**Product**
A one-seat driving simulator on a six-leg motion platform. The driver sits in an open cockpit on the platform, with wheel, pedals and three screens.

**Who needs it and why**
Driving schools and research labs want drivers to feel braking, cornering and kerbs, not only see them. It runs for hours a day, indoors, with a trained operator beside it. This is a premium product: motion and safety come before price.

**Motion, each alone from middle height**
- Heave 650 mm in all, at 0.6 m/s
- Surge and sway ±400 mm
- Roll and pitch ±15°, yaw ±25°
- 1 g upward and 1 g sideways, with a 120 kg driver

**Controls**
- Steering torque 15 N m, 30 N m peak
- Pedals adjustable over 180 mm

**Safety**
- A stop holds the platform where it is
- After a mains failure it comes down by itself
- The operator can lower it with drives and computer dead
- A runaway leg must not break the machine
- One padlock keeps all energy off

**Site**
- Parked, with its cables, inside a 3.2 m circle
- Ceiling 3.6 m; parked deck no higher than 1.5 m, as the site has a stair
- At most 1,300 kg without driver
- Concrete floor with M16 anchors
- 400 V three-phase, 63 A, 10 kW on average

**Must accept**
- Bucket seat with M8 side threads: side faces 468 mm apart, holes 270 mm apart, the front one 25 mm higher
- Three 21-inch monitors, VESA 100
- Four-point harness, 7/16-20 UNF eye bolts

**Making**
- Twelve a year, by a small machine builder
- Tooling money for two simple tools at most
- Two fitters and a hoist put it together; a leg must come off whole on site

## Design

**What the legs must do**

I estimate the moving mass at 556 kg: deck and cockpit 334, driver 120, and 17 for the moving part of each leg. At 1 g upward the legs carry 556 × 2 × 9.81 = 10.9 kN. They stand flattest when parked, with a rise of 0.70 per unit of length, and steepest at full stroke, with 0.87.

Sideways force is hardest at full stroke, where only 0.45 of a leg's force acts across its deck corner: 5.5 kN / (3 × 0.45) = 4.1 kN. The lift adds 10.9 / (6 × 0.87) = 2.1 kN. By estimate the moving weight's centre lies 170 mm toward the nose, which adds about 0.7 kN there, so the hardest-worked leg sees about 7 kN. I size each leg for 5 kN continuous and 10 kN peak.

**Stance and stroke**

The lower joints lie in three pairs on a 1,170 mm radius and the upper ones on 995 mm, turned by 60°. Each leg is 1,240 mm long parked and 1,840 mm extended, and covers 892 mm in plan. The deck's top therefore travels from 1,317 to 2,065 mm. At middle height a leg reaches its end after 450 mm of the worst sideways move, 28° of yaw or 19° of pitch.

**A leg that stays short**

Cranks with push rods are cheaper to seal, but 600 mm of stroke needs a 300 mm crank, and 7 kN on it is 2.1 kN m of gearbox torque per leg. A ball screw needs no such gearbox. A motor in line with the screw adds its 376 mm to the closed leg, as its coupling needs about the room of a belt drive. That lifts the parked deck to about 1.80 m, above the limit. So the motor lies beside the barrel, 158.7 mm from the screw, and drives it by belt.

The screw is 40 × 20 mm and the belt reduction is 48:32. A 12 N m motor gives 12 × 1.5 × 2π / 0.020 × 0.89 = 5.0 kN; 24 of its 35 N m peak give 10 kN. At 2,700 rpm the rod moves 600 mm/s, which is at least 0.68 m/s of heave. At a steady 5 kN the screw's 37 kN rating gives (37/5)³ = 405 million turns.

The brake is on the motor, so a broken belt would free the leg. Two belts run side by side, and either can hold it: the standing weight pulls with 90 N, and the pair drives with 590 N at peak. The 20 N m brake holds 20 × 1.5 × 2π / 0.020 = 9.4 kN, against about 1.7 kN standing on a parked leg at the nose.

**Keeping the nut from turning**

Each end of a leg has a cardan joint, and a swivel under the upper one frees the last rotation. The rod could then spin with the screw, so two greased acetal keys on the nut's carrier run in grooves along the barrel. If both wear out, steel lugs under the nut catch in the same grooves.

Cutting grooves in 809 mm of bore is slow work. The barrel is a 6063-T6 extrusion with grooves in its section, then honed to 100 mm. Its die is the first of our two tools. The rod is honed cylinder tube, 65 mm outside and 50 inside. Even if the whole 1,840 mm leg were only this tube, it would buckle at π² × 210,000 × 569,000 / 1,840² = 348 kN. The screw is thinner: 700 mm of it, at a 33 mm core, buckles at 246 kN.

**Stopping a runaway**

A speed monitor cuts a leg off at 630 mm/s. I estimate 400 J left in it by then, 450 J at the motor's no-load speed, and 80 J more from weight on the way down. Elastomer rings at both ends squeeze by 22 mm. At an average 9 MPa the upper takes 2,450 mm² × 9 × 0.022 = 485 J and the lower 564 J. The upper ring's peak of 44 kN puts 5.5 kN on each of the nose's eight M6 screws. The elastomer's curve is a handbook figure and needs a test; at no-load speed only 6 to 8% is spare, so the rings must grow if it falls short.

**Joints and corners**

Twelve equal cardans use 24 yokes, or 288 a year. That repays the second tool: the yokes are investment castings in 42CrMo4, then milled, hardened and ground. A cross has 25 mm trunnions. Half of 10 kN, 12 mm from the hub, bends one by 5,000 × 12.1 / 1,525 = 40 MPa; its 0.5 mm root fillet may treble that, against some 400 MPa in fatigue.

Milled 6061 wedges set each base and deck yoke square to its leg at mid-stroke, so the joints swing about the middle of their range. Each wedge has one dowel in a hole and one in a slot, so spares fit any machine. The yokes' hexagon screws can be reached with the joints closed, and a leg comes off whole.

**Deck, cockpit and floor**

At twelve a year, sawn tube and laser-cut plate beat anything with a mould. The deck is a welded triangle of 100 × 100 × 4 mm tube with three joists and a 5 mm aluminium skin. The cockpit is a separate weldment on two 80 mm rails, with four M10 bolts down to the joists. Its nose overhangs a deck corner, which puts the pedals ahead of the seat without a larger deck.

The seat stands fast on two folded brackets, and the pedals move instead, in six steps of 35 mm. A direct-drive motor turns the wheel, so no gear play reaches the driver's hands. Three floor plates carry the anchors, with box tubes between them.

**Power and coming down**

The cabinet lies between the legs, where the machine already takes the floor. It holds the drives, the batteries and a safety controller. A stop removes torque, drops the brakes and opens two contactors. If the mains fail, batteries feed the drives and the deck sinks at 30 mm/s, so its full 748 mm take 25 s. For rescue, a held key shorts each motor on to resistors and releases its brake. One six-pole switch with a padlock cuts mains and batteries.

Leg cables hang in loose loops from the motors, lie on the floor and cross over the ties to the cabinet's aft face. The cockpit's three cables share a 28 mm conduit with a least bend of 200 mm, clamped in the nose and at the base.

**Building and service**

Each leg is built on the bench: bearings, screw, nut and rod, barrel, motor and belts, then the yokes. On the floor frame go the cabinet, then the legs, the deck and the cockpit. Belts are changed through a hatch while the leg stays on its joints. When a leg is parked, the nut's nipple lies behind a plug in the barrel.

**Check against the brief**

- Heave: met, 748 mm at 0.68 m/s or more.
- Surge and sway: met, ±450 mm. Roll and pitch: met, ±19°. Yaw: met, ±28°. Each holds alone from middle height; combined moves get less.
- 1 g up and sideways: about 7 kN against 10 kN by calculation, without the torque that speeds up rotor and screw; that must be worked out against the motor's 35 N m, then tested.
- Steering torque: met, the motor gives 15 N m and 30 N m peak. Pedals: met, 210 mm.
- Stop, lowering, rescue and runaway: provided for; to be tested.
- Padlock: met for mains and batteries, whose poles the switch cuts; missed for the weight of a deck that can't be parked. A raised deck still rests on its brakes, so it is parked first. For work under a deck that can't be parked, the machine must get three adjustable steel props under the deck's frame before release; the model doesn't have them yet, and their strength and footing have to be worked out.
- Circle: to be tested. With the deck raised, the cables lie within about 2.9 m; parked, the conduit has some 0.3 m more slack, which must stay inside the circle too.
- Ceiling: met, 3.22 m to the monitors' tops with the deck level at full height; tilting adds less than the 0.38 m left.
- Parked deck: met, 1,317 mm.
- Mass: estimated at 1,120 kg; to be weighed.
- Supply: the drives limit the peak to 63 A; the 10 kW average is to be tested.
- Seat: met, faces 468 and holes 270 mm apart, 25 mm stepped. Harness: met, threads for its four 7/16-20 UNF eye bolts. Anchors: 18 mm holes fit M16; their pull must be worked out.
- Monitors: missed. VESA 100 fits, but each has 430 mm, and a 16:9 21-inch picture is 465 mm wide; the monitor bar must be widened.
- Hours a day: the screw lasts 3,750 h at 5 kN and full speed; the welds' fatigue isn't worked out yet, and must be.
- Two fitters and a hoist: to be tried on the first machine.
- Tooling: met, two tools. Price: not costed.

Weak spots remain. A cross has 0.2 mm of end play in all, and I estimate that a few in a hundred may bind and need sorting; thrust washers in graded thicknesses must cure that. The sleeve that clamps the swivel's outer bearing rings must be set to length for each pair. The cabinet lid is screwed across 1 mm of play. The skin needs sheet 2 m wide, and the edges of the large sheet pieces are broken by hand.

design.py (build123d, millimetres) builds the pieces and their assembly, and ends with product, the parts list, where each made piece names the folder of its shop programs. Its other words: bodies: what moves as one, the first standing still; joins: how the copies of a body hold; joints: a tree, each at 0 in the pose drawn; stops: copies that meet at the end of a range; loops: pins that close a linkage; couples: gears, screws, belts and cables; cables: drawn only; order: each copy with the way it comes from, and how far; show: about six seconds of the product at work; carries: the load of its use; yearly: how many are made in a year; spec: the ratings, loads, sizes and flows of such a product; drives: what moves each axis; tools: tool points with their payload. Part 1 of 4:

FILE: design.py
"""One-seat driving simulator on six electric ball-screw legs."""
import math

from build123d import *


# ---- Stance. The cockpit's heading is +x of the base and of the deck.
HEADING = 150
FOOT_R, FOOT_GAP, FOOT_Z = 1170, 230, 180  # lower crosses: circle, gap in a pair, height
HEAD_R, HEAD_GAP, HEAD_DROP = 995, 240, 275  # upper crosses: circle, gap in a pair, depth under the deck's top
NODES, CORNERS = (60, 180, 300), (0, 120, 240)
DECK_Z, SURGE = 1650, -170
PARKED, STROKE = 1240, 600  # cross to cross: the deck gets 750 of heave, over 900 of surge and sway, 40 degrees of roll and pitch, 55 of yaw
MOTOR_CLOCK = 45  # each motor is turned outward from the top of its leg

# ---- Cardan joint
YOKE_H, FLANGE_T, FLANGE_D, FLANGE_W = 86, 12, 130, 108
EAR_IN, EAR_OUT, EAR_R, EAR_ROOT, EAR_LEAD = 42, 57, 31, 11, 3
SPIGOT_D, SPIGOT_H, RECESS_H = 62, 3, 4
YOKE_BOLTS = [(x, y) for x in (-18, 18) for y in (-42, 42)]
CROSS_HUB, TRUNNION_D, TRUNNION_END, TRUNNION_ROOT = 40, 25, 41, 0.5
NEEDLE_D, NEEDLE_L, NEEDLE_PRESS, NEEDLE_PLAY = 32, 18, 0.02, 0.04  # HK2518-RS: a seat of 32 N6 (31.972 to 31.988) leaves 25.020 to 25.053 under its needles
CUP_RELIEF_D = 32.4  # the seat's wheel runs out round the thrust washer
THRUST_BORE, THRUST_T = 18, 1.5  # the washer on which a trunnion's end runs
CUP_D, CUP_FLANGE_D, CUP_FLANGE_T, CUP_BOLT_R = 40, 60, 5, 25
CUP_BOLT_ANGLES, CUP_JACK_ANGLES = (30, 150, 270), (0, 180)  # two of its own screws jack a cup out
NIPPLE_BEND = 67  # the grease gun comes in between the fixed yoke's ears, clear of its flange
PILOT_PLAY, END_PLAY = 0.05, 0.1  # comes off each spigot; lies between a trunnion and its washer
CUP_FLOOR = TRUNNION_END + END_PLAY + THRUST_T

# ---- Belt drive, along the leg from the lower cross
HOUSING_R, HOUSING_H, HOUSING_FLOOR, HOUSING_CORNER = 90, 74, 18, 35
CAVITY_R, CAVITY_CORNER = 68, 12
PLATE_T = 14
Z_PLATE = YOKE_H + HOUSING_H
Z_MOTOR = Z_PLATE + PLATE_T
BELT_PITCH, BELT_TEETH, BELT_W, SCREW_TEETH, MOTOR_TEETH = 8, 80, 15, 48, 32  # HTD 8M
BELTS_Z = (-7.75, 7.75)  # two side by side: the brake is on the motor, so one must hold the leg if the other breaks
CENTRES = 158.7  # what a 640 mm belt gives on these pulleys
MOTOR_PULLEY_W, SCREW_PULLEY_W, PULLEY_WEB = 38, 32, 7  # 16 stay free under the screw's pulley: a belt passes there on edge
COVER_T, COVER_RIM, COVER_BOLTS = 3, 4, [(x, CENTRES + y) for x in (-79, 79) for y in (-45, 45)]
MOTOR_W, MOTOR_L, MOTOR_PILOT, MOTOR_PCD, MOTOR_SHAFT, MOTOR_SHAFT_L = 142, 340, 130, 165, 24, 50
MOTOR_PLUG_X, MOTOR_PLUG_Y, MOTOR_PLUG_Z = 32, 95, 280
TENSION = 3  # the motor shifts so far each way in its slots
CAM_D, CAM_T, CAM_FLATS, CAM_H, CAM_BORE = 24, 8, 13, 14, 6.2  # an eccentric pushes the motor along them
CAM_AT = (-61, CENTRES - (MOTOR_W + CAM_D) / 2)
Z_SHAFT_END = Z_MOTOR - MOTOR_SHAFT_L
Z_BELTS = Z_SHAFT_END - PULLEY_WEB + MOTOR_PULLEY_W / 2
Z_SCREW_END = Z_BELTS - SCREW_PULLEY_W / 2 + PULLEY_WEB
HOUSING_BOLTS = [(s * x, y) for x, y in ((56, -56), (79, 45), (79, 150), (45, CENTRES + 80)) for s in (-1, 1)]
HOUSING_DOWEL_D, HOUSING_DOWELS = 8, [(-79, 10), (79, 185)]
DOWEL_FLOAT, DOWEL_PLAY = 1, 0.04  # the second of two ISO 2338 m6 dowels stands in a slot: its room each way along it, and its play across
MOTOR_BOLTS = [(x * MOTOR_PCD / 8 ** 0.5, y * MOTOR_PCD / 8 ** 0.5) for x in (-1, 1) for y in (-1, 1)]
MOTOR_FLANGE_T, MOTOR_PLAY, MOTOR_HEAD_D = 16, 0.1, 21
SHAFT_WAY, SEAT_PILOT, MOTOR_HEAD_SINK, BARREL_HEAD_SINK, HOUSING_HEAD_SINK = 50, 76, 6, 7, 16

# ---- Cylinder
BARREL_D, BARREL_BORE, BARREL_BOLT_R = 124, 100, 55.5
BARREL_PILOT, BARREL_PILOT_L, PILOT_SEAT_L = 122, 24, 20  # both ends are ground true to the honed bore, and centre bearing seat and nose cap
# Two greased keys take the nut's torque on flanks of 72 x 5.3: 0.4 MPa at the rated 5 kN, and 0.1 MPa under the standing weight.
KEY_W, KEY_L, KEY_FOOT, KEY_Z, KEY_SIDES = 16, 72, 22, 25.5, (-1, 1)
KEY_IN, KEY_STEP, KEY_OUT, GROOVE_R = 42, 50.2, 55.5, 56  # from the axis: a key's foot, the underside and the back of its shoe, the groove's floor
BEARING_BORE, BEARING_D, BEARING_W, BEARING_LIP, LIP_BORE = 30, 62, 32, 6, 54  # a pair of 7206
SEAT_D, SEAT_TOP_D, SEAT_H, SEAT_FOOT = 164, 138, 100, 14
BEARING_DROP = 11  # the pair lies so far down in the drive plate
SEAT_FACE = BEARING_W - BEARING_DROP
RETAINER_T, RETAINER_BOLT_R, RETAINER_STEP = 8, 40, 0.3  # only its step bears, and clamps the outer rings
# A leg that runs away is cut off at 630 mm/s, and carries 400 J by the time its torque is off (450 J at the motor's no-load speed); downward the weight adds 80 J.
# The buffers are solid polyester elastomer, 9 MPa on average up to 40% of squeeze and 18 MPa there: 480 J and 44 kN above, 560 J and 51 kN below.
BUFFER_H, BUFFER_TRAVEL, BUFFER_GRIP, OVERTRAVEL = 55, 22, 1.5, 5  # each is stretched by 2% over a collar, and lies so far beyond its end of the stroke
LOWER_BUFFER_D, LOWER_BUFFER_BORE, UPPER_BUFFER_D, UPPER_BUFFER_BORE, COLLAR_H = 85, 60, 88, 68, 6
NECK_GAP = 4  # left before the bush at full travel; the upper buffer fills its room within 2 of these
STRIKER_D, STRIKER_BORE, STRIKER_T, BUFFER_WASHER_T = 98, 46, 6, 3  # the steel faces on which the buffers work, under the nut and over the magnet
STRIKER_LUG_W, STRIKER_LUG_R = 13, 55  # its lugs run clear in the keys' grooves, and hold the nut if both keys wear out
SCREW_D, LEAD, SCREW_END_D, Z_SCREW_TIP = 40, 20, 25, 990
NUT_D, NUT_L, NUT_FLANGE_D, NUT_FLANGE_T, NUT_FLATS = 63, 83, 93, 14, 70  # DIN 69051
NUT_BOLT_R, NUT_BOLT_ANGLES = 39, (15, 45, 135, 165, 195, 225, 315, 345)
CARRIER_D, CARRIER_L, CARRIER_SOCKET = 99, 90, 70
NIPPLE_SINK_D, NIPPLE_SINK, GREASE_PLUG = 12, 4, 10  # the carrier's nipple, level with the keys, feeds the nut's own grease hole
GREASE_RING_D, GREASE_RING_W, KEY_WAY_D = 66, 3, 2  # and, by a groove round the nut, the flanks of both keys
BUFFER_SEAT = CARRIER_L + NECK_GAP + BUFFER_TRAVEL - BUFFER_H
WASHER_SEAT = BUFFER_SEAT - BUFFER_WASHER_T
BAND_ROOT, BAND_W, BANDS_Z, MAGNET_BORE, MAGNET_H = 96.8, 10, (3, 38), 87, 7
ROD_D, ROD_BORE, ROD_THREAD, ROD_PITCH, ROD_SPIGOT = 65, 50, 60, 2, 20  # from cylinder tube, honed to 50 H8 for the tip guide; track and threads are turned true to that bore
GUIDE_L, RELIEF, ROD_PLAY = 20, 4, 0.1  # the chrome takes up half of the play
ROD_VENT_D, ROD_VENT_Z = 6, 12  # the rod's inside breathes into the barrel
NOSE_D, NOSE_SKIRT, NOSE_H, NOSE_HEAD_SINK = 136, 55, 39, 9
BUSH_D, BUSH_L, WIPER_D, WIPER_H = 70, 30, 75, 7  # a lined bush to ISO 3547, which needs no grease
SKIRT_BORE, RING_GROOVE_D, RING_GROOVE_W, RING_AT = 126, 126.8, 4, 10  # clear of the raw extrusion; for an O-ring 122 x 3 on the pilot
SWITCH_L, SWITCH_W, SWITCH_H, SWITCH_HOLES = 120, 22, 19, (20, 42)
SWITCH_EYE, SWITCH_REACH, SWITCH_SET = -50, 2, 3  # where it senses, how far beyond the stroke it opens, and the play of its slots
SWIVEL_D, SWIVEL_H = 112, 83
STUD_D, STUD_H, STUD_SOCKET, SWIVEL_SEAT, SEAL_D, SEAL_H = 70, 31, 23, 37, 90, 10
LOCKNUT_D, LOCKNUT_H, LOCK_THREAD_L = 45, 7, 10.5  # KM6
TAB_T, TAB_SLOT_W, TAB_SLOT_R = 1.25, 6, 12  # its tab washer MB6, and the slot for the inner tab
Z_LOCK, Z_BARREL = Z_MOTOR - BEARING_DROP, Z_MOTOR + SEAT_FACE
Z_NUT = Z_BARREL + RETAINER_T + BUFFER_H + OVERTRAVEL + STRIKER_T  # parked
Z_CARRIER = Z_NUT + NUT_FLANGE_T
Z_NOSE = Z_CARRIER + BUFFER_SEAT + BUFFER_H + STROKE + OVERTRAVEL
Z_ROD = Z_CARRIER + CARRIER_L
Z_SWIVEL = PARKED - YOKE_H - SWIVEL_H
BARREL_L, ROD_L = Z_NOSE - Z_BARREL, Z_SWIVEL - Z_ROD
Z_MAGNET = Z_CARRIER + WASHER_SEAT - MAGNET_H / 2  # parked
Z_LOW_SWITCH, Z_TOP_SWITCH = Z_MAGNET - SWITCH_REACH - SWITCH_EYE, Z_MAGNET + STROKE + SWITCH_REACH - SWITCH_EYE
Z_BREATHER, BREATHER_THREAD = 290, 16  # the rod draws in 2 litres a second
GREASE_PORTS = [(180, Z_CARRIER + KEY_Z), (25, 930)]  # angle and height: over the parked carrier's nipple, and under the nose for the bore

# ---- Floor frame
FLOOR_T = 15
FLOOR_OUTLINE = [(900, -335, 20), (1350, -190, 30), (1350, 190, 30), (900, 335, 20)]
ANCHORS = [(x, s * y) for x, y in ((1320, 150), (940, 90)) for s in (-1, 1)]  # for the site's M16 anchors
FLOOR_BLOCK = (1130, 1275, 140, 160)  # from, to, half width, top
FLOOR_BLOCK_BOLTS, FLOOR_BLOCK_DOWELS = [(1148, 0), (1215, 0), (1260, -124), (1260, 124)], [(1180, 0), (1255, 0)]
BLOCK_GRIP, WEDGE_SINK_D, DOWEL_SINK = 36, 20, 13  # under and round the heads of the M12 screws; depth of the dowels
BLOCK_DOWEL_D, BLOCK_DOWEL_SINK = 10, DOWEL_SINK + 3
TIE_R, TIE_L, TIE_W, TIE_H, TIE_WALL, TIE_BOLTS = 690, 1700, 120, 60, 4, (710, 800)
TIE_TOP = FLOOR_T + TIE_H
BEARER_X, BEARER_L, BEARER_W, BEARER_T, CABINET_BOLT_Y = (-490, TIE_R), 1080, 100, 10, 300
RIVET_NUT_HOLE, RIVET_NUT_HEAD, RIVET_NUT_T = 11, 16, 1.5  # M8
BEARER_BOLT_Y = (TIE_R + BEARER_X[0] / 2) / math.cos(math.radians(30))  # where the aft bearer crosses the ties
HOSE_D, HOSE_R, HOSE_BASE_Y = 28, 200, -430  # the conduit round the cockpit's cables, its least bend, and where the bearers hold it
HOSE_UNDER_Y, HOSE_DIP = -280, (100, 270)  # between the bearers it lies under the cabinet, shaded from the resistor; where it turns, from each bearer
CLAMP_L, CLAMP_W, CLAMP_H, CLAMP_BOLTS = 30, 60, 42, [(0, -20), (0, 20)]  # DIN 3015

# ---- Cabinet
CABINET_X, CABINET_L, CABINET_W, CABINET_H, SHEET_T, SHEET_R = 110, 1300, 700, 246, 2, 2
LID_SKIRT, LID_PLAY, LID_BOLTS, LID_BOLT_Z = 24, 1, (-500, 0, 500), 235  # the long walls' free edges spring out to the lid under its screws
LID_TOP = CABINET_H + SHEET_R + SHEET_T
VENT_X, VENT_Z, VENT_L, VENT_W, VENT_PITCH, VENTS = 130, 130, 120, 10, 26, 6
# Two filter fans in the far wall feed the room behind the drives, whose own fans draw from it. 220 m3/h carry 650 W off at a rise of 9 K,
# and leave by the near and front walls and through the braking resistor. This hangs outside in the middle of the far wall, beyond the swing of the cockpit's conduit.
FANS_X, FAN_PITCH, FAN_HOLE, FILTER_W, FILTER_H, FILTER_FOOT = (-570, -435), 105, 114, 126, 12, 2
OUTLETS_X, RESISTOR_W, RESISTOR_H, RESISTOR_T, RESISTOR_WALL = (-140, 0, 140), 480, 180, 90, 2
RESISTOR_BOLTS, RESISTOR_GLANDS = [(x, z) for x in (-255, 255) for z in (-60, 60)], [(218, 40, 24), (218, 0, 12)]  # glands: x, z, diameter
EARTH_X, EARTH_Z, LID_EARTH_Y, STUD_HOLE, CLINCH_HOLE = -70, 36, -130, 6, 5.4  # earth studs M6, clinch nuts M4
ISOLATOR_X, ISOLATOR_Z, ISOLATOR_HOLE, ISOLATOR_SHAFT = 340, 165, 12, 8  # the main switch in the far wall
ISOLATOR_PLATE, ISOLATOR_PLATE_T, ISOLATOR_W, ISOLATOR_L, HANDLE_D, HANDLE_H = 88, 3, 72, 100, 58, 20
ISOLATOR_BOLTS = [(x, y) for x in (-34, 34) for y in (-34, 34)]
WINDOW_W, WINDOW_H, PANEL_W, PANEL_H, PANEL_T, PANEL_Z = 550, 160, 600, 200, 6, 118
PANEL_BOLTS = [(y, z) for y in (-288, 288) for z in (-85, 0, 85)]
COLUMNS = [-250 + 100 * i for i in range(6)]  # one for each leg: its sockets and its drive
POWER_Z, RESOLVER_Z, SWITCH_Z = 58, 102, 182
CONNECTORS = {  # coupling thread, the plug's body and length, thread in the panel; no plug mates with a socket of another kind
    "Motor": (23, 27, 72, 25), "Resolver": (17, 21, 56, 20), "Switch": (12, 16, 48, 16), "Mains": (40, 46, 100, 40),
    "Stop": (12, 16, 48, 16), "Network": (12, 16, 48, 16), "Cockpit power": (12, 20, 60, 16), "Cockpit signal": (16, 18.5, 60, 20)}
LEG_LEADS = (("Motor", 13, POWER_Z), ("Resolver", 9, RESOLVER_Z), ("Switch", 6, SWITCH_Z))  # kind, cable, height on the panel
COCKPIT_LEADS = (("Cockpit power", 10, 80, 40), ("Cockpit signal", 8, 124, 14), ("Network", 7, 160, -12))  # the same, and height on the connection box
COCKPIT_Y, MAINS_Y, VIDEO_Y, HOST_Y, STOP_SOCKET_Y, SITE_Z = -200, -100, 0, 100, 200, 124  # between the legs' columns
SITE_SOCKETS = (("Mains", MAINS_Y), ("Network", VIDEO_Y), ("Network", HOST_Y), ("Stop", STOP_SOCKET_Y))
SOCKETS = [(kind, y, z) for kind, _, z in LEG_LEADS for y in COLUMNS] + [(kind, COCKPIT_Y, z) for kind, _, z, _ in COCKPIT_LEADS] + [(kind, y, SITE_Z) for kind, y in SITE_SOCKETS]
MOUNT_L, MOUNT_W, MOUNT_T, MOUNT_Z = 1220, 610, 5, 12
MOUNT_BOLTS = [(x, y) for x in (-540, -150, 130, 450) for y in (-290, 290)]
BOARD_L, BOARD_W, BOARD_T, BOARD_AT, BOARD_LIFT = 110, 200, 1.6, (-70, 150), 12
BOARD_BOLTS = [(x, y) for x in (-49, 49) for y in (-94, 0, 94)]
BOARD_LEGS = [(-45, y) for y in (-75, -50, -25, 25, 50, 75)]  # headers for the limit switches
BOARD_DRIVES = [(0, y) for _, y in BOARD_LEGS]  # and for the leads to the drives
BOARD_PORTS = {"supply": (45, -75), "loop": (45, 80)}
UNITS = {  # length, width, height and places on the mounting plate
    "Servo drive": (280, 85, 135, [(-330, y) for y in COLUMNS]),
    "Power block": (50, 170, 60, [(-90, -170)]),
    "Earth bar": (100, 16, 20, [(-70, -30)]),
    "Contactor": (110, 85, 125, [(50, -250), (50, -150)]),
    "Main breaker": (85, 72, 80, [(200, -250)]),
    "Mains filter": (220, 85, 100, [(410, -225)]),
    "Safety controller": (100, 70, 110, [(520, 245)]),
    "Power supply": (125, 85, 115, [(110, 70)]),
    "Motion computer": (180, 150, 70, [(310, 190)]),
    "Transformer": (170, 190, 150, [(310, -50)]),
    "Battery": (150, 165, 130, [(515, -70), (515, 110)]),
    "Return-home unit": (130, 75, 90, [(110, 158)]),
    "Braking chopper": (130, 70, 110, [(110, 238)]),
    "Battery contactor": (48, 60, 80, [(165, -160)]),
    "Fuse block": (130, 50, 65, [(105, -10)]),
    "Speed monitor": (150, 55, 115, [(105, -72)]),
    "Brake relay": (100, 45, 100, [(-70, 14)]),
    "Lowering relay": (70, 56, 60, [(-548, y) for y in COLUMNS]),
}
FOOT_T, FOOT_OUT = 3, 8  # the units' screw lugs

# ---- Deck
DECK_R, DECK_CUT, SKIN_T = 1075, 250, 5
BEAM, BEAM_WALL, JOIST_W, JOIST_R = 100, 4, 50, 400
DECK_SIDE_R = DECK_R / 2 + DECK_CUT / 2 * math.cos(math.radians(30))
DECK_SIDE = DECK_R * math.sqrt(3) - DECK_CUT / 2
TAN30 = math.tan(math.radians(30))
JOIST_L = DECK_CUT + 2 * (DECK_R - JOIST_R) * TAN30 - 2 * BEAM / math.cos(math.radians(30))
PAD_T, PAD_IN = 15, 900
DECK_BLOCK = (925, DECK_R, DECK_CUT / 2, 250)  # from, to, half width, depth under the deck's top
DECK_BLOCK_BOLTS, DECK_BLOCK_DOWELS = [(975, 0), (1052, 0), (940, -108), (940, 108)], [(940, 0), (1013, 0)]
PAD_DROP = SKIN_T + BEAM + PAD_T
CORNER_PLATE_T, CORNER_PLATE = 3, [(122, -8, 4), (122, -184, 6), (28, -247, 6)]  # half of its outline, as (y, z)
CORNER_BOLTS = [(s * (20 + 30 * i), -238 + 20 * i) for s in (-1, 1) for i in range(4)]
SKIN_BOLTS_BEAM, SKIN_BOLTS_JOIST = (-750, -250, 250, 750), (-150, 150)

# ---- Cockpit, on the deck's top
RAIL, RAIL_WALL, RAIL_Y, RAIL_X = 80, 3, 280, (-350, 1147)
SLEEPER_W, SLEEPER_T, SLEEPER_L, SLEEPER_BOLT_Y = 80, 10, 770, 355
SLEEPER_X = (JOIST_R, SLEEPER_BOLT_Y * math.sqrt(3) - 2 * JOIST_R)  # over the joists
RAIL_TOP = SLEEPER_T + RAIL
HOOP_D, HOOP_WALL, HOOP_R, HOOP_X = 70, 3, 140, 1110
HOOP_RUNS, HOOP_SLOPES = (150, 425, 275), (90, 48, 20)  # corner to corner, and their angles above the deck
CHEEK_T, CHEEK_Z = 4, 435
STRUT, STRUT_X, STRUT_L, BRACE_X, BRACE_LEAN = 25, 800, 400, 750, 6
DASH_W, DASH_H, DASH_T, STOP_Y = 660, 190, 6, 190
BAR, BAR_Z, POST_Y, POST_TOP = 40, 490, 130, 1020
SCREEN_W, SCREEN_H, SCREEN_T, SCREEN_X, SCREEN_Z, SCREEN_PITCH, SCREEN_TURN = 425, 405, 50, 590, 955, 430, 19
VESA, MONITOR_BAR_H, MONITOR_BAR_T, MONITOR_BAR_END = 100, 140, 8, 75  # VESA 100
POST_X = SCREEN_X + SCREEN_T + MONITOR_BAR_T + BAR / 2
PAN_X, PAN_W, PAN_T = (670, 1070), 500, 8
SKIRT_T, SKIRT_BACK, SKIRT_DROP = 3, 810, 70
PEDAL_X, PEDALS_Y, PEDAL_BOLTS, PEDAL_LEAN, PEDAL_SWING, PEDAL_PIVOT = 930, (-80, 80), [(-30, 0), (110, 0)], 20, 15, 35
PEDAL_STEP, PEDAL_STEPS = 35, 6  # the pedals can be set 210 nearer, for short drivers
BOX_Y, BOX_W, BOX_H, BOX_T, BOX_BOLT = -40, 150, 110, 55, 85  # the cockpit's connection box
SKIRT_EARTH_Y = BOX_Y - 140  # the cockpit's earth stud
HOSE_Y, HOSE_Z = 190, CLAMP_L / 2 - SKIRT_DROP  # the conduit's clamp, inside the nose
STEER_W, STEER_L, STEER_PILOT, STEER_BOLT, STEER_SHAFT = 130, 220, 110, 51, 22
HUB_D, HUB_FLANGE_D, HUB_L, HUB_GAP, WHEEL_BOLT_R, WHEEL_D, WHEEL_DISH = 50, 84, 48, 10, 35, 320, 70
STEER_COLLAR, END_WASHER_D, END_WASHER_T, HUB_DRAW = 28, 32, 4, 1  # a screw in the shaft's end draws the hub against its collar
BELT_BAR_X, BELT_BAR_W, BELT_BAR_T, SHOULDER_Y, LAP_Y = (-300, 60), 80, 15, 80, 285
EYE_THREAD, EYE_PITCH, EYE_Z, HOOK_H, STRAP_W, STRAP_T = 11.11, 1.27, 28, 94, 75, 3  # 7/16-20 UNF
ANCHOR_Z = RAIL_TOP + BELT_BAR_T
SEAT_Y, SEAT_BOLTS, SEAT_BARS_X = 234, [(0, 220), (270, 245)], (BELT_BAR_X[1], 210)  # the seat's brackets stand on the lap belt's bar and on a third one
SEAT_MID = sum(SEAT_BARS_X) / 2
BRACKET_T, BRACKET_R, BRACKET_L, BRACKET_H, BRACKET_FOOT = 6, 10, 340, 165, 70
BRACKET_BOLTS = [(x, 45) for x in (-22, 22)]  # on each bar: from its middle, and from the bracket's outer face
SEAT_ROWS = [  # back of the shell, tip of the bolster, half width; from the front lip to the top of the headrest
    ((400, 220), (392, 280), 205), ((365, 195), (345, 305), 222), ((250, 165), (230, 335), 226), ((110, 137), (135, 350), 224),
    ((0, 137), (82, 362), 222), ((-85, 188), (52, 385), 222), ((-130, 295), (32, 422), 226), ((-165, 430), (12, 490), 234),
    ((-195, 555), (-35, 590), 250), ((-218, 670), (-55, 695), 272), ((-235, 760), (-85, 775), 256), ((-246, 830), (-145, 838), 175),
    ((-255, 905), (-168, 908), 138), ((-261, 985), (-175, 987), 132), ((-260, 1045), (-185, 1047), 108), ((-252, 1080), (-198, 1080), 55)]
SEAT_FIELD, SEAT_FIELD_AT, SEAT_FIELD_TURN, SEAT_FIELD_LEAN = (62, 94), (-58, 227, 360), 14, 20  # the raised flat on the shell's left flank
SEAT_T, SHOULDER_SLOT, LAP_SLOT_Z, LAP_Z = 42, (-215, 775), 290, 218

UP, DOWN = (Align.CENTER, Align.CENTER, Align.MIN), (Align.CENTER, Align.CENTER, Align.MAX)
X, Y, Z = Vector(1, 0, 0), Vector(0, 1, 0), Vector(0, 0, 1)
PITCH = {3: 0.5, 4: 0.7, 5: 0.8, 6: 1, 8: 1.25, 10: 1.5, 12: 1.75}
CLEAR = {3: 3.4, 4: 4.5, 5: 5.5, 6: 6.6, 8: 9, 10: 11, 12: 13.5}


# ---- Shared geometry
def polar(r, angle, side=0, z=0):
    """The point r out along the angle, and side to the left of that line."""
    return Vector(r, side, z).rotate(Axis.Z, angle)


def circle_of(count, r, start=0):
    return [tuple(polar(r, start + 360 * i / count))[:2] for i in range(count)]


def half_section(points):
    """Half of a round piece, as (radius, z), to be revolved about z."""
    with BuildSketch(Plane.XZ) as sketch:
        Polygon(*points, align=None)
    return sketch.sketch


def outline(corners, plane=Plane.XY):
    """A face through corners (x, y), or (x, y, radius) where one is rounded."""
    with BuildSketch(plane) as sketch:
        Polygon(*[c[:2] for c in corners], align=None)
        for x, y, r in (c for c in corners if len(c) == 3):
            fillet(sketch.vertices().sort_by_distance((x, y, 0))[0], r)
    return sketch.sketch


def strip(points, thickness, radius, plane=Plane.XY):
    """The section of a bent strip whose middle line runs through the points."""
    points = [Vector(p) for p in points]
    ways = [(b - a).normalized() for a, b in zip(points, points[1:])]
    sides = []
    for side in (thickness / 2, -thickness / 2):
        corners = []
        for p, a, b in zip(points, ways[:1] + ways, ways + ways[-1:]):
            corner, turn = p + Z.cross(a + b) * side / (1 + a.dot(b)), a.cross(b).Z
            corners.append((corner.X, corner.Y, radius - side * math.copysign(1, turn))[:3 if abs(turn) > 0.001 else 2])
        sides.append(corners)
    return outline(sides[1] + sides[0][::-1], plane)


def drilled(at, along, d, depth, **more):
    return dict(at=Vector(at), along=Vector(along), d=d, depth=depth, **more)


def tapped(at, along, size, length, through=False, pitch=None):
    """A tapped hole; a blind one is drilled three pitches deeper than its thread."""
    pitch = pitch or PITCH[size]
    return drilled(at, along, round((size - pitch) * 20 + 0.01) / 20, length + (0 if through else 3 * pitch), tap=size, tap_depth=length, pitch=pitch, through=through)


def cut_holes(holes):
    """Takes the holes out of the piece that is being built."""
    tools = []
    for h in holes:
        mouth = Plane(h["at"], z_dir=h["along"])
        tools.append(Solid.make_cylinder(h["d"] / 2, h["depth"], mouth))
        if "tap" in h:
            tools[-1] += Solid.make_cylinder(h["tap"] / 2, h["tap_depth"], mouth)
        if "countersink" in h:
            tools[-1] += Solid.make_cone(h["countersink"] / 2, h["d"] / 2, (h["countersink"] - h["d"]) / 2, mouth)
    add(tools, mode=Mode.SUBTRACT)


def dowel_slot(dowels, d):
    """The second dowel's slot, which points at the first one's hole: the hole locates the piece, and the slot only keeps it from turning."""
    (x0, y0), (x1, y1) = dowels
    with BuildSketch() as sketch:
        with Locations((x1, y1)):
            SlotCenterToCenter(2 * DOWEL_FLOAT, d + DOWEL_PLAY, rotation=math.degrees(math.atan2(y1 - y0, x1 - x0)))
    return sketch.sketch


def mid_stroke_leg():
    """Where a leg points at mid-stroke: seen from its floor node, and from its deck corner."""
    plan = polar(HEAD_R, 60, -HEAD_GAP / 2) - polar(FOOT_R, 0, FOOT_GAP / 2)
    rise = Z * math.sqrt((PARKED + STROKE / 2) ** 2 - plan.length ** 2)
    return (plan + rise).normalized(), (polar(HEAD_R, 0, HEAD_GAP / 2) - polar(FOOT_R, 60, -FOOT_GAP / 2) + rise).normalized()


def floor_joint(side):
    """A floor yoke in its node's frame: origin at the cross, x its pin, z up the leg, y toward the motor."""
    along = mid_stroke_leg()[0]
    along = Vector(along.X, side * along.Y, along.Z)
    across = along.cross(Z).normalized().rotate(Axis((0, 0, 0), along), side * MOTOR_CLOCK)
    return Plane((FOOT_R, side * FOOT_GAP / 2, FOOT_Z), x_dir=-across, z_dir=along)


def deck_joint(side):
    """A deck yoke in its corner's frame: origin at the cross, x its level pin, z down the leg."""
    along = mid_stroke_leg()[1]
    along = Vector(along.X, side * along.Y, along.Z)
    return Plane((HEAD_R, side * HEAD_GAP / 2, -HEAD_DROP), x_dir=along.cross(Z), z_dir=-along)


def yoke_seat_holes(face):
    return [tapped(face.from_local_coords(p), -face.z_dir, 10, 21) for p in YOKE_BOLTS]


# ---- Cardan joints
def ear_outline(stock):
    """The yoke seen along its pin, as (y, z)."""
    foot, root, wide = -YOKE_H - stock, FLANGE_T - YOKE_H, FLANGE_W / 2
    with BuildSketch() as sketch:
        add(outline([(-wide, foot), (wide, foot), (wide, root), (EAR_R, root, EAR_ROOT), (EAR_R, 0), (-EAR_R, 0), (-EAR_R, root, EAR_ROOT), (-wide, root)]))
        Circle(EAR_R)
    return sketch.sketch


def fork_outline():
    """The gap between the ears, as (x, z); its mouth is flared to lead the cross in."""
    half = [(EAR_IN, FLANGE_T - YOKE_H, EAR_ROOT), (EAR_IN, EAR_R - 2 * EAR_LEAD), (EAR_IN + 2 * EAR_LEAD, EAR_R + 2 * EAR_LEAD)]
    return outline(half + [(-x, *rest) for x, *rest in reversed(half)])


def yoke_holes():
    cups = [tapped((s * EAR_OUT, *tuple(polar(CUP_BOLT_R, a))[:2]), -s * X, 5, EAR_OUT - EAR_IN, True) for s in (-1, 1) for a in CUP_BOLT_ANGLES]
    return cups + [drilled((x, y, -YOKE_H), Z, CLEAR[10], FLANGE_T) for x, y in YOKE_BOLTS]


def yoke_body(stock=0):
    """Flange and ears as cast, with so much stock under the flange and outside the ears."""
    with BuildPart() as body:
        extrude(Plane.YZ * ear_outline(stock), EAR_OUT + stock, both=True)
        extrude(Plane.XZ * fork_outline(), FLANGE_D, both=True, mode=Mode.SUBTRACT)
        Cylinder(FLANGE_D / 2, 3 * YOKE_H, mode=Mode.INTERSECT)
    return body.part


def make_yoke():
    with BuildPart() as yoke:
        add(yoke_body())
        r, end = (SPIGOT_D - PILOT_PLAY) / 2, -YOKE_H - SPIGOT_H
        revolve(half_section([(0, end), (r - 0.5, end), (r, end + 0.5), (r, -YOKE_H), (0, -YOKE_H)]), Axis.Z)
        Cylinder(CUP_D / 2, FLANGE_D, rotation=(0, 90, 0), mode=Mode.SUBTRACT)
        cut_holes(yoke_holes() + [drilled(s * EAR_OUT * X, -s * X, CUP_D, 1, countersink=CUP_D + 1) for s in (-1, 1)])
    return yoke.part


def cross_holes():
    """Grease ways from the nipple to the four trunnions."""
    return [drilled(w * TRUNNION_END, -w, 7, TRUNNION_END) for w in (X, -X, Y, -Y)] + [tapped(Z * CROSS_HUB / 2, -Z, 6, 8) | {"depth": CROSS_HUB / 2}]


def make_cross():
    r, end = TRUNNION_D / 2, TRUNNION_END
    half = [(r + TRUNNION_ROOT + 1, CROSS_HUB / 2), (r, CROSS_HUB / 2, TRUNNION_ROOT), (r, end - 1), (r - 1, end), (0, end)]
    with BuildPart() as trunnions:
        revolve(outline([(x, -z, *rest) for x, z, *rest in reversed(half)] + half, Plane.XZ), Axis.Z)
    with BuildPart() as cross:
        Box(CROSS_HUB, CROSS_HUB, CROSS_HUB)
        with Locations(Rot(0, 90, 0), Rot(90, 0, 0)):
            add(trunnions.part)
        cut_holes(cross_holes())
    return cross.part


def cup_profile(stock=0):
    """With so much stock a side in the bearing's seat."""
    rim, floor, r, top = CROSS_HUB / 2 + 0.5, CUP_FLOOR, (CUP_D - PILOT_PLAY) / 2, EAR_OUT + CUP_FLANGE_T
    seat = (NEEDLE_D - NEEDLE_PRESS) / 2 - stock
    return [(0, floor), (CUP_RELIEF_D / 2, floor), (CUP_RELIEF_D / 2, floor - THRUST_T), (seat, floor - THRUST_T), (seat, rim + 0.5 + stock), (seat + 0.5 + stock, rim),
            (r - 1, rim), (r, rim + 1), (r, EAR_OUT), (CUP_FLANGE_D / 2, EAR_OUT), (CUP_FLANGE_D / 2, top - 0.5), (CUP_FLANGE_D / 2 - 0.5, top), (0, top)]


def cup_holes():
    top = EAR_OUT + CUP_FLANGE_T
    return ([drilled(polar(CUP_BOLT_R, a, 0, top), -Z, CLEAR[5], CUP_FLANGE_T) for a in CUP_BOLT_ANGLES]
            + [tapped(polar(CUP_BOLT_R, a, 0, top), -Z, 5, CUP_FLANGE_T, True) for a in CUP_JACK_ANGLES])


def make_bearing_cup():
    with BuildPart() as cup:
        revolve(half_section(cup_profile()), Axis.Z)
        cut_holes(cup_holes())
    return cup.part


def make_wedge(block, base, top, joint, dowels, holes):
    """A block whose two slanted faces are square to the legs at mid-stroke."""
    x0, x1, half, _ = block
    with BuildPart() as wedge:
        with Locations(((x0 + x1) / 2, 0, (base + top) / 2)):
            Box(x1 - x0, 2 * half, abs(top - base))
        for side in (1, -1):
            face = joint(side).offset(-YOKE_H)
            split(bisect_by=face, keep=Keep.BOTTOM)
            cut_holes([drilled(face.origin, -face.z_dir, SPIGOT_D, RECESS_H, countersink=SPIGOT_D + 1), *yoke_seat_holes(face)])
        cut_holes(holes)
        extrude(Plane.XY.offset(base) * dowel_slot(dowels, BLOCK_DOWEL_D), BLOCK_DOWEL_SINK, dir=Z if top > base else -Z, mode=Mode.SUBTRACT)
    return wedge.part


def wedge_holes(bolts, dowels, base, top):
    way = Z if top < base else -Z
    return ([drilled((*p, top), way, WEDGE_SINK_D, abs(top - base) - BLOCK_GRIP) for p in bolts] + [drilled((*p, base), -way, CLEAR[12], BLOCK_GRIP) for p in bolts]
            + [drilled((*dowels[0], base), -way, BLOCK_DOWEL_D, BLOCK_DOWEL_SINK, ream=BLOCK_DOWEL_D)])


def floor_block_holes():
    return wedge_holes(FLOOR_BLOCK_BOLTS, FLOOR_BLOCK_DOWELS, FLOOR_T, FLOOR_BLOCK[3])


def deck_block_holes():
    return wedge_holes(DECK_BLOCK_BOLTS, DECK_BLOCK_DOWELS, -PAD_DROP, -DECK_BLOCK[3])


def corner_plate_threads():
    return [tapped((DECK_R, y, z), -X, 6, 11) for y, z in CORNER_BOLTS]


def make_floor_block():
    return make_wedge(FLOOR_BLOCK, FLOOR_T, FLOOR_BLOCK[3], floor_joint, FLOOR_BLOCK_DOWELS, floor_block_holes())


def make_deck_block():
    return make_wedge(DECK_BLOCK, -PAD_DROP, -DECK_BLOCK[3], deck_joint, DECK_BLOCK_DOWELS, deck_block_holes() + corner_plate_threads())


# ---- Belt drive
def drive_outline(r, end, corner):
    """Round about the screw, square about the motor."""
    with BuildSketch() as sketch:
        add(outline([(-r, 0), (r, 0), (r, CENTRES + end, corner), (-r, CENTRES + end, corner)]))
        Circle(r)
    return sketch.sketch


def housing_outline():
    return drive_outline(HOUSING_R, HOUSING_R, HOUSING_CORNER)


def cavity_outline():
    return drive_outline(CAVITY_R, CAVITY_R + TENSION, CAVITY_CORNER)


def hatch_outline():
    """The opening through which the belts are tightened and changed while the leg stays on its joints."""
    return rounded(2 * CAVITY_R, 2 * (CAVITY_R + TENSION), CAVITY_CORNER, 0, CENTRES)


def housing_holes():
    return ([drilled(p, Z, CLEAR[8], HOUSING_H) for p in HOUSING_BOLTS] + [drilled(p, Z, 15, HOUSING_HEAD_SINK) for p in HOUSING_BOLTS] + [tapped(p, Z, 5, 11) for p in COVER_BOLTS]
            + [tapped((y, x, 0), Z, 10, HOUSING_FLOOR, True) for x, y in YOKE_BOLTS] + [drilled((*HOUSING_DOWELS[0], HOUSING_H), -Z, HOUSING_DOWEL_D, DOWEL_SINK, ream=HOUSING_DOWEL_D)])


def make_belt_housing():
    with BuildPart() as housing:
        extrude(housing_outline(), HOUSING_H)
        chamfer(housing.edges().group_by(Axis.Z)[0], 3)
        extrude(Plane.XY.offset(HOUSING_FLOOR) * cavity_outline(), HOUSING_H, mode=Mode.SUBTRACT)
        extrude(hatch_outline(), HOUSING_FLOOR, dir=Z, mode=Mode.SUBTRACT)
        extrude(Plane.XY.offset(HOUSING_H) * dowel_slot(HOUSING_DOWELS, HOUSING_DOWEL_D), DOWEL_SINK, dir=-Z, mode=Mode.SUBTRACT)
        cut_holes([drilled((0, 0, 0), Z, SPIGOT_D, RECESS_H, countersink=SPIGOT_D + 1), *housing_holes()])
    return housing.part


def make_belt_cover():
    r, corner = HOUSING_R - COVER_RIM, HOUSING_CORNER - COVER_RIM
    return make_flat(outline([(-r, CENTRES - r, 6), (r, CENTRES - r, 6), (r, CENTRES + r, corner), (-r, CENTRES + r, corner)]), COVER_T, plain(COVER_BOLTS, CLEAR[5], COVER_T))


def tension_slots(spots, d):
    """Slots along the belt, about the motor's axis."""
    with BuildSketch() as sketch:
        with Locations(*[(x, y + CENTRES) for x, y in spots]):
            SlotCenterToCenter(2 * TENSION, d, rotation=90)
    return sketch.sketch


def drive_plate_holes():
    ring = circle_of(8, BARREL_BOLT_R, 22.5)
    return ([tapped((*p, PLATE_T), -Z, 8, PLATE_T, True) for p in HOUSING_BOLTS] + [drilled((*p, PLATE_T), -Z, HOUSING_DOWEL_D, PLATE_T, ream=HOUSING_DOWEL_D) for p in HOUSING_DOWELS]
            + [drilled((*p, PLATE_T), -Z, CLEAR[6], PLATE_T) for p in ring] + [drilled(p, Z, 11, BARREL_HEAD_SINK) for p in ring] + threaded([CAM_AT], 6, PLATE_T))


def make_drive_plate():
    with BuildPart() as plate:
        extrude(housing_outline(), PLATE_T)
        extrude(Plane.XY.offset(PLATE_T) * tension_slots([(0, 0)], MOTOR_PILOT + MOTOR_PLAY), -RECESS_H, mode=Mode.SUBTRACT)
        extrude(tension_slots([(0, 0)], SHAFT_WAY), PLATE_T, mode=Mode.SUBTRACT)
        extrude(tension_slots(MOTOR_BOLTS, CLEAR[10]), PLATE_T, mode=Mode.SUBTRACT)
        extrude(tension_slots(MOTOR_BOLTS, MOTOR_HEAD_D), MOTOR_HEAD_SINK, mode=Mode.SUBTRACT)
        cut_holes([drilled(Z * PLATE_T, -Z, SEAT_PILOT, PLATE_T, countersink=SEAT_PILOT + 1), *drive_plate_holes()])
    return plate.part


def cam_outlines():
    """The eccentric, and the hexagon by which it is turned about its screw."""
    with BuildSketch() as disc:
        with Locations((-TENSION, 0)):
            Circle(CAM_D / 2)
    with BuildSketch() as hexagon:
        RegularPolygon(CAM_FLATS / 2, 6, major_radius=False)
    return disc.sketch, hexagon.sketch


def cam_holes():
    return plain([(0, 0)], CAM_BORE, CAM_H)


def make_tension_cam():
    with BuildPart() as cam:
        for face, height in zip(cam_outlines(), (CAM_T, CAM_H)):
            extrude(face, height)
        cut_holes(cam_holes())
    return cam.part


# ---- Cylinder
def skirt_profile(depth):
    """The socket for an end of the barrel, as (radius, distance from its floor): the fit, a lead-in for the pilot, and the free bore up to the mouth."""
    fit, free = BARREL_PILOT / 2, SKIRT_BORE / 2
    return [(fit, 0), (fit, PILOT_SEAT_L), (free, PILOT_SEAT_L + 3.5), (free, depth - 1), (free + 1, depth)]


def bearing_seat_profile():
    pilot, end, b = (SEAT_PILOT - PILOT_PLAY) / 2, -BEARING_DROP - BEARING_LIP, BEARING_D / 2
    return [(LIP_BORE / 2, end), (pilot - 0.5, end), (pilot, end + 0.5), (pilot, 0), (SEAT_D / 2, 0), (SEAT_D / 2, SEAT_FOOT), (SEAT_TOP_D / 2, SEAT_H - 3), (SEAT_TOP_D / 2 - 3, SEAT_H),
            *[(r, SEAT_FACE + z) for r, z in reversed(skirt_profile(SEAT_H - SEAT_FACE))], (b + 0.5, SEAT_FACE), (b, SEAT_FACE - 0.5), (b, -BEARING_DROP), (LIP_BORE / 2, -BEARING_DROP)]


def bearing_seat_holes():
    return [drilled(p, Z, CLEAR[6], SEAT_FACE) for p in circle_of(8, BARREL_BOLT_R, 22.5)] + [tapped((*p, SEAT_FACE), -Z, 6, 14) for p in circle_of(4, RETAINER_BOLT_R)]


def make_bearing_seat():
    with BuildPart() as seat:
        revolve(half_section(bearing_seat_profile()), Axis.Z)
        with Locations((0, 0, SEAT_FACE + RING_AT)):
            Cylinder(RING_GROOVE_D / 2, RING_GROOVE_W, mode=Mode.SUBTRACT)
        cut_holes(bearing_seat_holes())
    return seat.part


def ring_profile(d, bore, length, edge=0.5):
    """A plain ring with its four edges broken."""
    r, b = d / 2, bore / 2
    return [(b + edge, 0), (r - edge, 0), (r, edge), (r, length - edge), (r - edge, length), (b + edge, length), (b, length - edge), (b, edge)]


def retainer_profile():
    r, b, step, collar = BARREL_BORE / 2 - 0.2, LIP_BORE / 2, BEARING_D / 2 - 0.25, (LOWER_BUFFER_BORE + BUFFER_GRIP) / 2
    top = RETAINER_T + COLLAR_H
    return [(b + 0.5, 0), (step, 0), (step, RETAINER_STEP), (r - 0.5, RETAINER_STEP), (r, RETAINER_STEP + 0.5), (r, RETAINER_T - 0.5), (r - 0.5, RETAINER_T),
            (collar, RETAINER_T), (collar, top - 1), (collar - 1, top), (b + 0.5, top), (b, top - 0.5), (b, 0.5)]


def retainer_holes():
    return [drilled((*p, RETAINER_T), -Z, CLEAR[6], RETAINER_T, countersink=13.5) for p in circle_of(4, RETAINER_BOLT_R)]


def make_bearing_retainer():
    with BuildPart() as retainer:
        revolve(half_section(retainer_profile()), Axis.Z)
        cut_holes(retainer_holes())
    return retainer.part


def barrel_profile(stock=0):
    """Each end is faced square and has a pilot, with so much stock a side, and a lead-in for the O-ring."""
    r = (BARREL_PILOT - PILOT_PLAY) / 2
    end = [(BARREL_BORE / 2, 0), (r - 1, 0), (r + stock, 1 + stock), (r + stock, BARREL_PILOT_L), (BARREL_D / 2, BARREL_PILOT_L)]
    return end + [(x, BARREL_L - z) for x, z in reversed(end)]


def barrel_section(stock=0):
    with BuildSketch() as sketch:
        Circle(BARREL_D / 2)
        Circle(BARREL_BORE / 2 - stock, mode=Mode.SUBTRACT)
        RectangleRounded(KEY_W + 0.3, 2 * GROOVE_R, 0.5, mode=Mode.SUBTRACT)  # the guide keys' grooves
    return sketch.sketch


def barrel_holes():
    ends = [tapped((*p, z), way, 6, 19) for p in circle_of(8, BARREL_BOLT_R, 22.5) for z, way in ((0, Z), (BARREL_L, -Z))]
    wall = (BARREL_D - BARREL_BORE) / 2 + 1
    ports = [tapped(polar(BARREL_D / 2, a, 0, z - Z_BARREL), polar(-1, a), GREASE_PLUG, wall, True, 1) for a, z in GREASE_PORTS]
    breather = tapped((0, -BARREL_D / 2, Z_BREATHER - Z_BARREL), Y, BREATHER_THREAD, BARREL_D / 2 - KEY_OUT, True, 1.5)  # it opens into a key's groove
    return ends + [tapped((BARREL_D / 2, 0, Z_LOW_SWITCH - Z_BARREL + z), -X, 4, 7.2) for z in SWITCH_HOLES] + ports + [breather]


def make_barrel():
    with BuildPart() as barrel:
        extrude(barrel_section(), BARREL_L)
        revolve(half_section([*barrel_profile()[1:-1], (BARREL_D, BARREL_L), (BARREL_D, 0)]), Axis.Z, mode=Mode.SUBTRACT)
        cut_holes(barrel_holes())
    return barrel.part


def carrier_profile():
    r, step, neck = CARRIER_D / 2, (MAGNET_BORE - 0.1) / 2, (UPPER_BUFFER_BORE + BUFFER_GRIP) / 2
    return [(NUT_D / 2 + 0.5, 0), (r - 1, 0), (r, 1), (r, WASHER_SEAT - MAGNET_H), (step, WASHER_SEAT - MAGNET_H), (step, WASHER_SEAT - 0.5), (step - 0.5, WASHER_SEAT),
            (neck, WASHER_SEAT), (neck, CARRIER_L - 2), (neck - 1, CARRIER_L),
            (ROD_THREAD / 2, CARRIER_L), (ROD_THREAD / 2, CARRIER_SOCKET), (NUT_D / 2, CARRIER_SOCKET), (NUT_D / 2, 0.5)]


NUT_BOLTS = [tuple(polar(NUT_BOLT_R, a))[:2] for a in NUT_BOLT_ANGLES]


def carrier_holes():
    return [tapped(p, Z, 8, 18) for p in NUT_BOLTS]


def grease_way():
    """A sunk nipple, which lies behind the barrel's plug when the leg is parked, and its drilling to the nut."""
    mouth = Vector(-CARRIER_D / 2, 0, KEY_Z)
    return [drilled(mouth, X, NIPPLE_SINK_D, NIPPLE_SINK), tapped(mouth + X * NIPPLE_SINK, X, 6, 8) | {"depth": (CARRIER_D - NUT_D) / 2 - NIPPLE_SINK + 1}]


def key_grease_ways():
    return [drilled((0, side * KEY_IN, KEY_Z), -side * Y, KEY_WAY_D, KEY_IN - NUT_D / 2) for side in KEY_SIDES]


def key_seat(side):
    with BuildSketch(Plane((0, side * KEY_IN, KEY_Z), x_dir=Z, z_dir=side * Y)) as sketch:
        SlotOverall(KEY_FOOT, KEY_W)
    return sketch.sketch

def make_nut_carrier():
    with BuildPart() as carrier:
        revolve(half_section(carrier_profile()), Axis.Z)
        for z in BANDS_Z:
            revolve(half_section([(BAND_ROOT / 2, z), (CARRIER_D, z), (CARRIER_D, z + BAND_W), (BAND_ROOT / 2, z + BAND_W)]), Axis.Z, mode=Mode.SUBTRACT)
        with Locations((0, 0, KEY_Z)):
            Cylinder(GREASE_RING_D / 2, GREASE_RING_W, mode=Mode.SUBTRACT)
        for side in KEY_SIDES:
            extrude(key_seat(side), KEY_W, mode=Mode.SUBTRACT)
        cut_holes(carrier_holes() + grease_way() + key_grease_ways())
    return carrier.part


def key_outlines():
    """The foot, which sits in the carrier between the guide bands, and the shoe, which reaches over them."""
    with BuildSketch() as foot:
        SlotOverall(KEY_FOOT - 0.1, KEY_W - 0.1)
    return foot.sketch, rounded(KEY_L, KEY_W - 0.1, 1)


def key_holes():
    """Grease comes up through the foot, and out at both flanks."""
    z = (KEY_STEP + KEY_OUT) / 2 - KEY_IN
    return [drilled((0, 0, 0), Z, KEY_WAY_D, z), drilled((0, -KEY_W / 2, z), Y, KEY_WAY_D, KEY_W, through=True)]


def make_guide_key():
    foot, shoe = key_outlines()
    with BuildPart() as key:
        extrude(foot, KEY_STEP - KEY_IN)
        extrude(Plane.XY.offset(KEY_STEP - KEY_IN) * shoe, KEY_OUT - KEY_STEP, dir=Z)
        cut_holes(key_holes())
    return key.part


def striker_holes():
    return plain(NUT_BOLTS, CLEAR[8], STRIKER_T, countersink=17.92)


def make_striker_plate():
    with BuildPart() as plate:
        with BuildSketch():
            Circle(STRIKER_D / 2)
            RectangleRounded(STRIKER_LUG_W, 2 * STRIKER_LUG_R, 1)
            Circle(STRIKER_BORE / 2, mode=Mode.SUBTRACT)
        extrude(amount=STRIKER_T)
        cut_holes(striker_holes())
    return plate.part


def make_buffer_washer():
    return make_ring(STRIKER_D, UPPER_BUFFER_BORE + BUFFER_GRIP + 0.5, BUFFER_WASHER_T)


def rod_profile(stock=0):
    """With so much stock a side on the track."""
    r, t, b, relief = (ROD_D - ROD_PLAY) / 2, ROD_THREAD / 2, ROD_BORE / 2, ROD_THREAD / 2 - 0.75 * ROD_PITCH
    end = [(b, ROD_SPIGOT - 1), (b + 1, ROD_SPIGOT), (t - 1.5, ROD_SPIGOT), (t, ROD_SPIGOT - 1.5), (t, RELIEF), (relief, RELIEF), (relief, 0), (r - 0.5, 0), (r + stock, -1.5 - 3 * stock)]
    return [(x, -z) for x, z in end] + [(x, ROD_L + z) for x, z in reversed(end)]


def rod_holes():
    return [drilled((s * ROD_D / 2, 0, ROD_VENT_Z), -s * X, ROD_VENT_D, (ROD_D - ROD_BORE) / 2 + 1) for s in (-1, 1)]


def make_rod():
    with BuildPart() as rod:
        revolve(half_section(rod_profile()), Axis.Z)
        cut_holes(rod_holes())
    return rod.part


def tip_guide_profile():
    return ring_profile(ROD_BORE - 0.5, SCREW_END_D + 0.1, GUIDE_L, 1)


def tip_guide_holes():
    return [drilled((*p, GUIDE_L), -Z, 4, GUIDE_L) for p in circle_of(4, 20.5)]  # air passes as the rod moves


def make_tip_guide():
    with BuildPart() as guide:
        revolve(half_section(tip_guide_profile()), Axis.Z)
        cut_holes(tip_guide_holes())
    return guide.part


def nose_cap_profile():
    r, seat, wiper, way = NOSE_D / 2, BUSH_D / 2, WIPER_D / 2, ROD_D / 2 + 1
    return [(r - 2, -NOSE_SKIRT), (r, 2 - NOSE_SKIRT), (r, NOSE_H - 2), (r - 2, NOSE_H), (wiper + 0.5, NOSE_H), (wiper, NOSE_H - 0.5), (wiper, NOSE_H - WIPER_H),
            (way, NOSE_H - WIPER_H), (way, BUSH_L), (seat, BUSH_L), (seat, 0.5), (seat + 0.5, 0), *[(x, -z) for x, z in skirt_profile(NOSE_SKIRT)]]


def nose_cap_holes():
    ring = [(*p, NOSE_H) for p in circle_of(8, BARREL_BOLT_R, 22.5)]
    return ([drilled(p, -Z, CLEAR[6], NOSE_H) for p in ring] + [drilled(p, -Z, 11, NOSE_HEAD_SINK) for p in ring]
            + [tapped((NOSE_D / 2, 0, Z_TOP_SWITCH - Z_NOSE + z), -X, 4, 9) for z in SWITCH_HOLES])


def make_nose_cap():
    with BuildPart() as cap:
        revolve(half_section(nose_cap_profile()), Axis.Z)
        with Locations((0, 0, -RING_AT)):
            Cylinder(RING_GROOVE_D / 2, RING_GROOVE_W, mode=Mode.SUBTRACT)
        cut_holes(nose_cap_holes())
    return cap.part


def stud_profile():
    r, j, t, top = STUD_D / 2, BEARING_BORE / 2, ROD_THREAD / 2, SWIVEL_SEAT + BEARING_W
    end = SWIVEL_H - SPIGOT_H - 1
    return [(0, STUD_SOCKET + 1), (t - ROD_PITCH / 2, STUD_SOCKET + 1), (t - ROD_PITCH / 2, STUD_SOCKET), (t + 0.25, STUD_SOCKET), (t + 0.25, STUD_SOCKET - RELIEF), (t, STUD_SOCKET - RELIEF), (t, 0), (r - 0.5, 0), (r, 0.5), (r, STUD_H - 2), (r - 1, STUD_H),
            (j + 4, STUD_H), (j + 4, SWIVEL_SEAT), (j, SWIVEL_SEAT), (j, top - 3), (j - 1.1, top - 3), (j - 1.1, top), (j, top), (j, end - 1), (j - 1, end), (0, end)]


def stud_holes():
    return [drilled(s * X * STUD_D / 2 + Z * (STUD_SOCKET + 4), -s * X, 4, 6) for s in (-1, 1)]  # for a hook spanner


def tab_slot(z0, z1):
    """The slot for a tab washer along a thread; its round ends lie about two heights."""
    with BuildSketch(Plane.YZ.offset(TAB_SLOT_R)) as sketch:
        with Locations((0, (z0 + z1) / 2)):
            SlotCenterToCenter(z1 - z0, TAB_SLOT_W, rotation=90)
    return sketch.sketch


STUD_SLOT = (SWIVEL_SEAT + BEARING_W, SWIVEL_H)


def make_rod_stud():
    with BuildPart() as stud:
        revolve(half_section(stud_profile()), Axis.Z)
        extrude(tab_slot(*STUD_SLOT), TAB_SLOT_W, mode=Mode.SUBTRACT)
        cut_holes(stud_holes())
    return stud.part


def swivel_housing_profile():
    r, b, seal, room = SWIVEL_D / 2, BEARING_D / 2, SEAL_D / 2, STUD_D / 2 + 2
    return [(seal + 1, 0), (r - 3, 0), (r, 3), (r, SWIVEL_H - 1), (r - 1, SWIVEL_H), (b + 0.5, SWIVEL_H), (b, SWIVEL_H - 0.5), (b, SWIVEL_SEAT), (LIP_BORE / 2, SWIVEL_SEAT),
            (LIP_BORE / 2, STUD_H + 2), (room, STUD_H + 2), (room, SEAL_H), (seal, SEAL_H), (seal, 1)]


def swivel_housing_holes():
    return yoke_seat_holes(Plane.XY.offset(SWIVEL_H))


def make_swivel_housing():
    with BuildPart() as housing:
        revolve(half_section(swivel_housing_profile()), Axis.Z)
        cut_holes(swivel_housing_holes())
    return housing.part


def swivel_sleeve_profile():
    """Its length is set to its own pair of bearings, so that the yoke nips their outer rings by 0.04."""
    return ring_profile(BEARING_D - 0.2, LIP_BORE, SWIVEL_H - SPIGOT_H - SWIVEL_SEAT - BEARING_W + 0.04)


def make_swivel_sleeve():
    with BuildPart() as sleeve:
        revolve(half_section(swivel_sleeve_profile()), Axis.Z)
    return sleeve.part


# ---- Tubes and flat pieces
def make_tube(width, height, wall, length, mitre=0, holes=(), ends=(-1, 1)):
    """A box tube along x, about the origin; a mitre leaves it longer toward +y."""
    with BuildPart() as tube:
        with BuildSketch(Plane.YZ):
            RectangleRounded(width, height, 2 * wall)
            RectangleRounded(width - 2 * wall, height - 2 * wall, wall, mode=Mode.SUBTRACT)
        extrude(amount=length / 2 + width, both=True)
        for end in (-1, 1):
            lean = math.tan(math.radians(mitre)) * (end in ends)
            split(bisect_by=Plane((end * length / 2, 0, 0), z_dir=(end, -lean, 0)), keep=Keep.BOTTOM)
        if holes:
            cut_holes(holes)
    return tube.part


def make_flat(face, thickness, holes=()):
    with BuildPart() as flat:
        extrude(face, thickness, dir=Z)
        if holes:
            cut_holes(holes)
    return flat.part


def rounded(length, width, r, x=0, y=0):
    return outline([(x + a * length / 2, y + b * width / 2, r) for a, b in ((-1, -1), (1, -1), (1, 1), (-1, 1))])


def plain(spots, d, thickness, **more):
    return [drilled((*p, thickness), -Z, d, thickness, **more) for p in spots]


def threaded(spots, size, thickness, pitch=None):
    return [tapped((*p, thickness), -Z, size, thickness, True, pitch) for p in spots]


# ---- Floor frame
def floor_plate_holes():
    ties = [tuple(polar(TIE_R, s * 60, -s * along))[:2] for s in (-1, 1) for along in TIE_BOLTS]
    return plain(ANCHORS, 18, FLOOR_T) + threaded(FLOOR_BLOCK_BOLTS + ties, 12, FLOOR_T) + plain(FLOOR_BLOCK_DOWELS, BLOCK_DOWEL_D, FLOOR_T, ream=BLOCK_DOWEL_D)


def make_floor_plate():
    return make_flat(outline(FLOOR_OUTLINE), FLOOR_T, floor_plate_holes())


def floor_tie_holes():
    ends = [s * along for s in (-1, 1) for along in TIE_BOLTS]
    crossing = -BEARER_X[0] * math.cos(math.radians(30)) - BEARER_BOLT_Y / 2
    return ([drilled((x, 0, TIE_H / 2), -Z, 22, TIE_WALL) for x in ends] + [drilled((x, 0, -TIE_H / 2), Z, CLEAR[12], TIE_WALL) for x in ends]
            + [drilled((s * x, 0, TIE_H / 2), -Z, RIVET_NUT_HOLE, TIE_WALL) for s in (-1, 1) for x in (crossing, BEARER_BOLT_Y)])


FLOOR_TIE = (TIE_W, TIE_H, TIE_WALL, TIE_L)


def make_floor_tie():
    return make_tube(*FLOOR_TIE, holes=floor_tie_holes())


def bearer_holes():
    """Countersinks underneath take the rivet nuts' heads."""
    return ([drilled((0, s * BEARER_BOLT_Y, 0), Z, CLEAR[8], BEARER_T, countersink=RIVET_NUT_HEAD + 2 * RIVET_NUT_T) for s in (-1, 1)]
            + threaded([(0, s * CABINET_BOLT_Y) for s in (-1, 1)], 8, BEARER_T) + threaded([(x, HOSE_BASE_Y + y) for x, y in CLAMP_BOLTS], 6, BEARER_T))


def make_cabinet_bearer():
    return make_flat(rounded(BEARER_W, BEARER_L, 30), BEARER_T, bearer_holes())


# ---- Cabinet
def make_tray(length, width, height):
    """A floor with four walls folded up; the end walls close over the long ones, above a relief."""
    bend = SHEET_T + SHEET_R
    with BuildPart() as tray:
        for plane, across, along, lap in ((Plane.YZ, width, length, SHEET_R - 0.5), (Plane.XZ, length, width, bend)):
            side = (across - SHEET_T) / 2
            extrude(strip([(-side, height), (-side, SHEET_T / 2), (side, SHEET_T / 2), (side, height)], SHEET_T, SHEET_R + SHEET_T / 2, plane), along / 2 - bend, both=True, dir=plane.z_dir)
            with BuildSketch(plane):
                with Locations((-side, height), (side, height)):
                    Rectangle(SHEET_T, height - 2 * bend, align=(Align.CENTER, Align.MAX))
            extrude(amount=along / 2 - bend + lap, both=True)
    return tray.part


CABINET_BOLTS = [(x - CABINET_X, s * CABINET_BOLT_Y) for x in BEARER_X for s in (-1, 1)]
FAN_SPOTS = [(a * FAN_PITCH / 2, b * FAN_PITCH / 2) for a in (-1, 1) for b in (-1, 1)]
VENT_ROWS = [VENT_Z + (i - (VENTS - 1) / 2) * VENT_PITCH for i in range(VENTS)]
LID = (CABINET_L + 2 * (SHEET_T + LID_PLAY), CABINET_W + 2 * (SHEET_T + LID_PLAY), LID_SKIRT)
STANDOFF_HOLE = 8.7


def cabinet_holes():
    return ([drilled((x, s * CABINET_W / 2, LID_BOLT_Z), -s * Y, CLINCH_HOLE, SHEET_T) for x in LID_BOLTS for s in (-1, 1)]
            + [drilled((-CABINET_L / 2, y, PANEL_Z + z), X, CLINCH_HOLE, SHEET_T) for y, z in PANEL_BOLTS] + [drilled((EARTH_X, -CABINET_W / 2, EARTH_Z), Y, STUD_HOLE, SHEET_T)])
